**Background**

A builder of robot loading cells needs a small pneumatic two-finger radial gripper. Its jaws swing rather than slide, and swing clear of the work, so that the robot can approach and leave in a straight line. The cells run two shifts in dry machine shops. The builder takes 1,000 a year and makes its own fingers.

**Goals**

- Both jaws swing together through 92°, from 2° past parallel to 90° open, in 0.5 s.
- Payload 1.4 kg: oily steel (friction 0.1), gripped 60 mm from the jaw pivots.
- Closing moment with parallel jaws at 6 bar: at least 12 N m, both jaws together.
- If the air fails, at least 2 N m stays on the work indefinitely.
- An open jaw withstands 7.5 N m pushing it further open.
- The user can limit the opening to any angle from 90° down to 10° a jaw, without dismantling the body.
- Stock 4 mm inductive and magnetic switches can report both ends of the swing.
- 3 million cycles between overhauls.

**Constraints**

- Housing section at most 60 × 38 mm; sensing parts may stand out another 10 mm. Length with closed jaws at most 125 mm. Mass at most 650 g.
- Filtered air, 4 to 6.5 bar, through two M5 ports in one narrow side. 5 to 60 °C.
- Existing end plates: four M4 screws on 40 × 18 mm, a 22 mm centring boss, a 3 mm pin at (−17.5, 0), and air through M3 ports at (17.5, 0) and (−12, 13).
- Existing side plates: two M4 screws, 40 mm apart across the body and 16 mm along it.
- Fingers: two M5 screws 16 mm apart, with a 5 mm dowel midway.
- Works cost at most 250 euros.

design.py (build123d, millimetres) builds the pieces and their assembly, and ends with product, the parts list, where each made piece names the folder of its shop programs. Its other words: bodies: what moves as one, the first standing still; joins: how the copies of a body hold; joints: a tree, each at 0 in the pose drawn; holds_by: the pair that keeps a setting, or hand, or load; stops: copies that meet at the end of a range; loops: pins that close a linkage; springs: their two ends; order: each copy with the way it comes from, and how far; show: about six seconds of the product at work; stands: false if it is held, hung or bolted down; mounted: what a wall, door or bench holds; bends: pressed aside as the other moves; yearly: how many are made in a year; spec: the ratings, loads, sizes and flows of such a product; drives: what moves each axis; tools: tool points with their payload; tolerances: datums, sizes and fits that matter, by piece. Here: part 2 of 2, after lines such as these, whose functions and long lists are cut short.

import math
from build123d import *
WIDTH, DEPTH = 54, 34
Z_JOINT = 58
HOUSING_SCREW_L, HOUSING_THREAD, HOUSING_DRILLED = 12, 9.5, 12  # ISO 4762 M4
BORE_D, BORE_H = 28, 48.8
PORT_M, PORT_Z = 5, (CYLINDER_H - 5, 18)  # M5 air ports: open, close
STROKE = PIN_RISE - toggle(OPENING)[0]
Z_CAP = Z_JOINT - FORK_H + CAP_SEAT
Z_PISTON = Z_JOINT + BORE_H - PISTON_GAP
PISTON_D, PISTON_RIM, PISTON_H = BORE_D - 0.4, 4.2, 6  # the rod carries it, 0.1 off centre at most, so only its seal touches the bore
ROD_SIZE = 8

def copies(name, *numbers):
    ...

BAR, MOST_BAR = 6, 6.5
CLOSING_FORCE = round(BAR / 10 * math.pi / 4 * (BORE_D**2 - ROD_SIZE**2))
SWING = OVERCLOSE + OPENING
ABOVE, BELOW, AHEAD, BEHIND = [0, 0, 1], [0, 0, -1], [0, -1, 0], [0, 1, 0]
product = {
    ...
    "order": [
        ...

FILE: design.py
        {"group": "closure", "steps": [
            {"put": ["Guide bush-1"]},
            {"put": ["Bush O-ring-1"], "from": ABOVE, "travel": 30},
            {"put": ["Rod seal-1"], "from": BELOW, "travel": 18},
            {"put": ["Bumper-1"], "from": ABOVE, "travel": 5}]},
        {"put": ["@closure"], "from": ABOVE, "travel": 55},
        {"put": ["Rod O-ring-1"], "from": ABOVE, "travel": 6},
        {"put": ["Spring-1"], "from": ABOVE, "travel": 50},
        {"group": "piston", "steps": [
            {"put": ["Piston-1"]},
            {"put": ["Piston seal-1"], "from": ABOVE, "travel": 6},
            {"put": ["Magnet-1"], "from": ABOVE, "travel": 6}]},
        {"put": ["@piston"], "from": ABOVE, "travel": 30},  # a fixture presses the spring down; the piston screw then keeps it captive
        {"put": ["Piston screw-1"], "from": ABOVE, "travel": 18},
        {"put": ["Cylinder housing-1"], "from": ABOVE, "travel": 60},
        # The housing screws go in sideways through their pockets; a ball-end driver reaches them at 22 degrees, and a stub key tightens them.
        {"put": copies("Housing screw", 1, 2), "path": [[0, 0, HOUSING_SCREW_L + 0.5], [0, -12, 0]]},
        {"put": copies("Housing screw", 3, 4), "path": [[0, 0, HOUSING_SCREW_L + 0.5], [0, 12, 0]]},
        {"put": copies("Port plug", 1, 2), "from": ABOVE, "travel": 6},
        {"put": ["Label-1"], "from": AHEAD, "travel": 5},
        {"put": copies("Sensor bracket", 1, 2), "from": AHEAD, "travel": 10},
        {"put": copies("Bracket screw", 1, 2, 3, 4), "from": AHEAD, "travel": 14},
        {"put": copies("Switching cam", 1, 2), "from": AHEAD, "travel": 10},
        {"put": ["Cam screw-1"], "from": [-1, 0, 0], "travel": 10},
        {"put": ["Cam screw-2"], "from": BELOW, "travel": 10},
    ],
    "show": [
        {"move": {"stroke": STROKE}, "seconds": 1.5},
        {"move": {"stroke": 0}, "seconds": 1.5},
        {"move": {"stroke": STROKE}, "seconds": 1},
        {"move": {"stroke": STROKE / 2}, "seconds": 0.7},
        {"move": {"stroke": 0}, "seconds": 1.3},
    ],
    "spec": {
        "grams": 560,
        "size": [None, None, 111.3],
        "mates": [["Cylinder housing-1", "M5"], ["Cylinder housing-1", "M4"], ["Cylinder housing-1", "M3"]],
        "work": [{"drive": "stroke", "by": "fluid", "out": f"{side} swing", "travel": SWING, "rated": CLOSING_FORCE} for side in ("right", "left")],
        "loads": [{"in": "Cylinder housing-1", "bar": MOST_BAR}, *[{"joint": f"{side} swing", "newton_metres": 16.2} for side in ("right", "left")],
                  {"on": "Stop cap-1", "newtons": 2800, "way": BELOW, "at": [0, 0, Z_CAP]}],  # the air, and 7.5 N m that push each open jaw further
        "flows": [
            {"of": "air", "bar": MOST_BAR, "in": [WIDTH / 2 - 2, 0, Z_JOINT + PORT_Z[0]], "out": [0, 0, Z_JOINT + BORE_H], "bore": 1},
            {"of": "air", "bar": MOST_BAR, "in": [WIDTH / 2 - 2, 0, Z_JOINT + PORT_Z[1]], "out": [ROD_SIZE, 0, Z_PISTON - 2 * PISTON_H], "bore": 1.5}],
    },
}
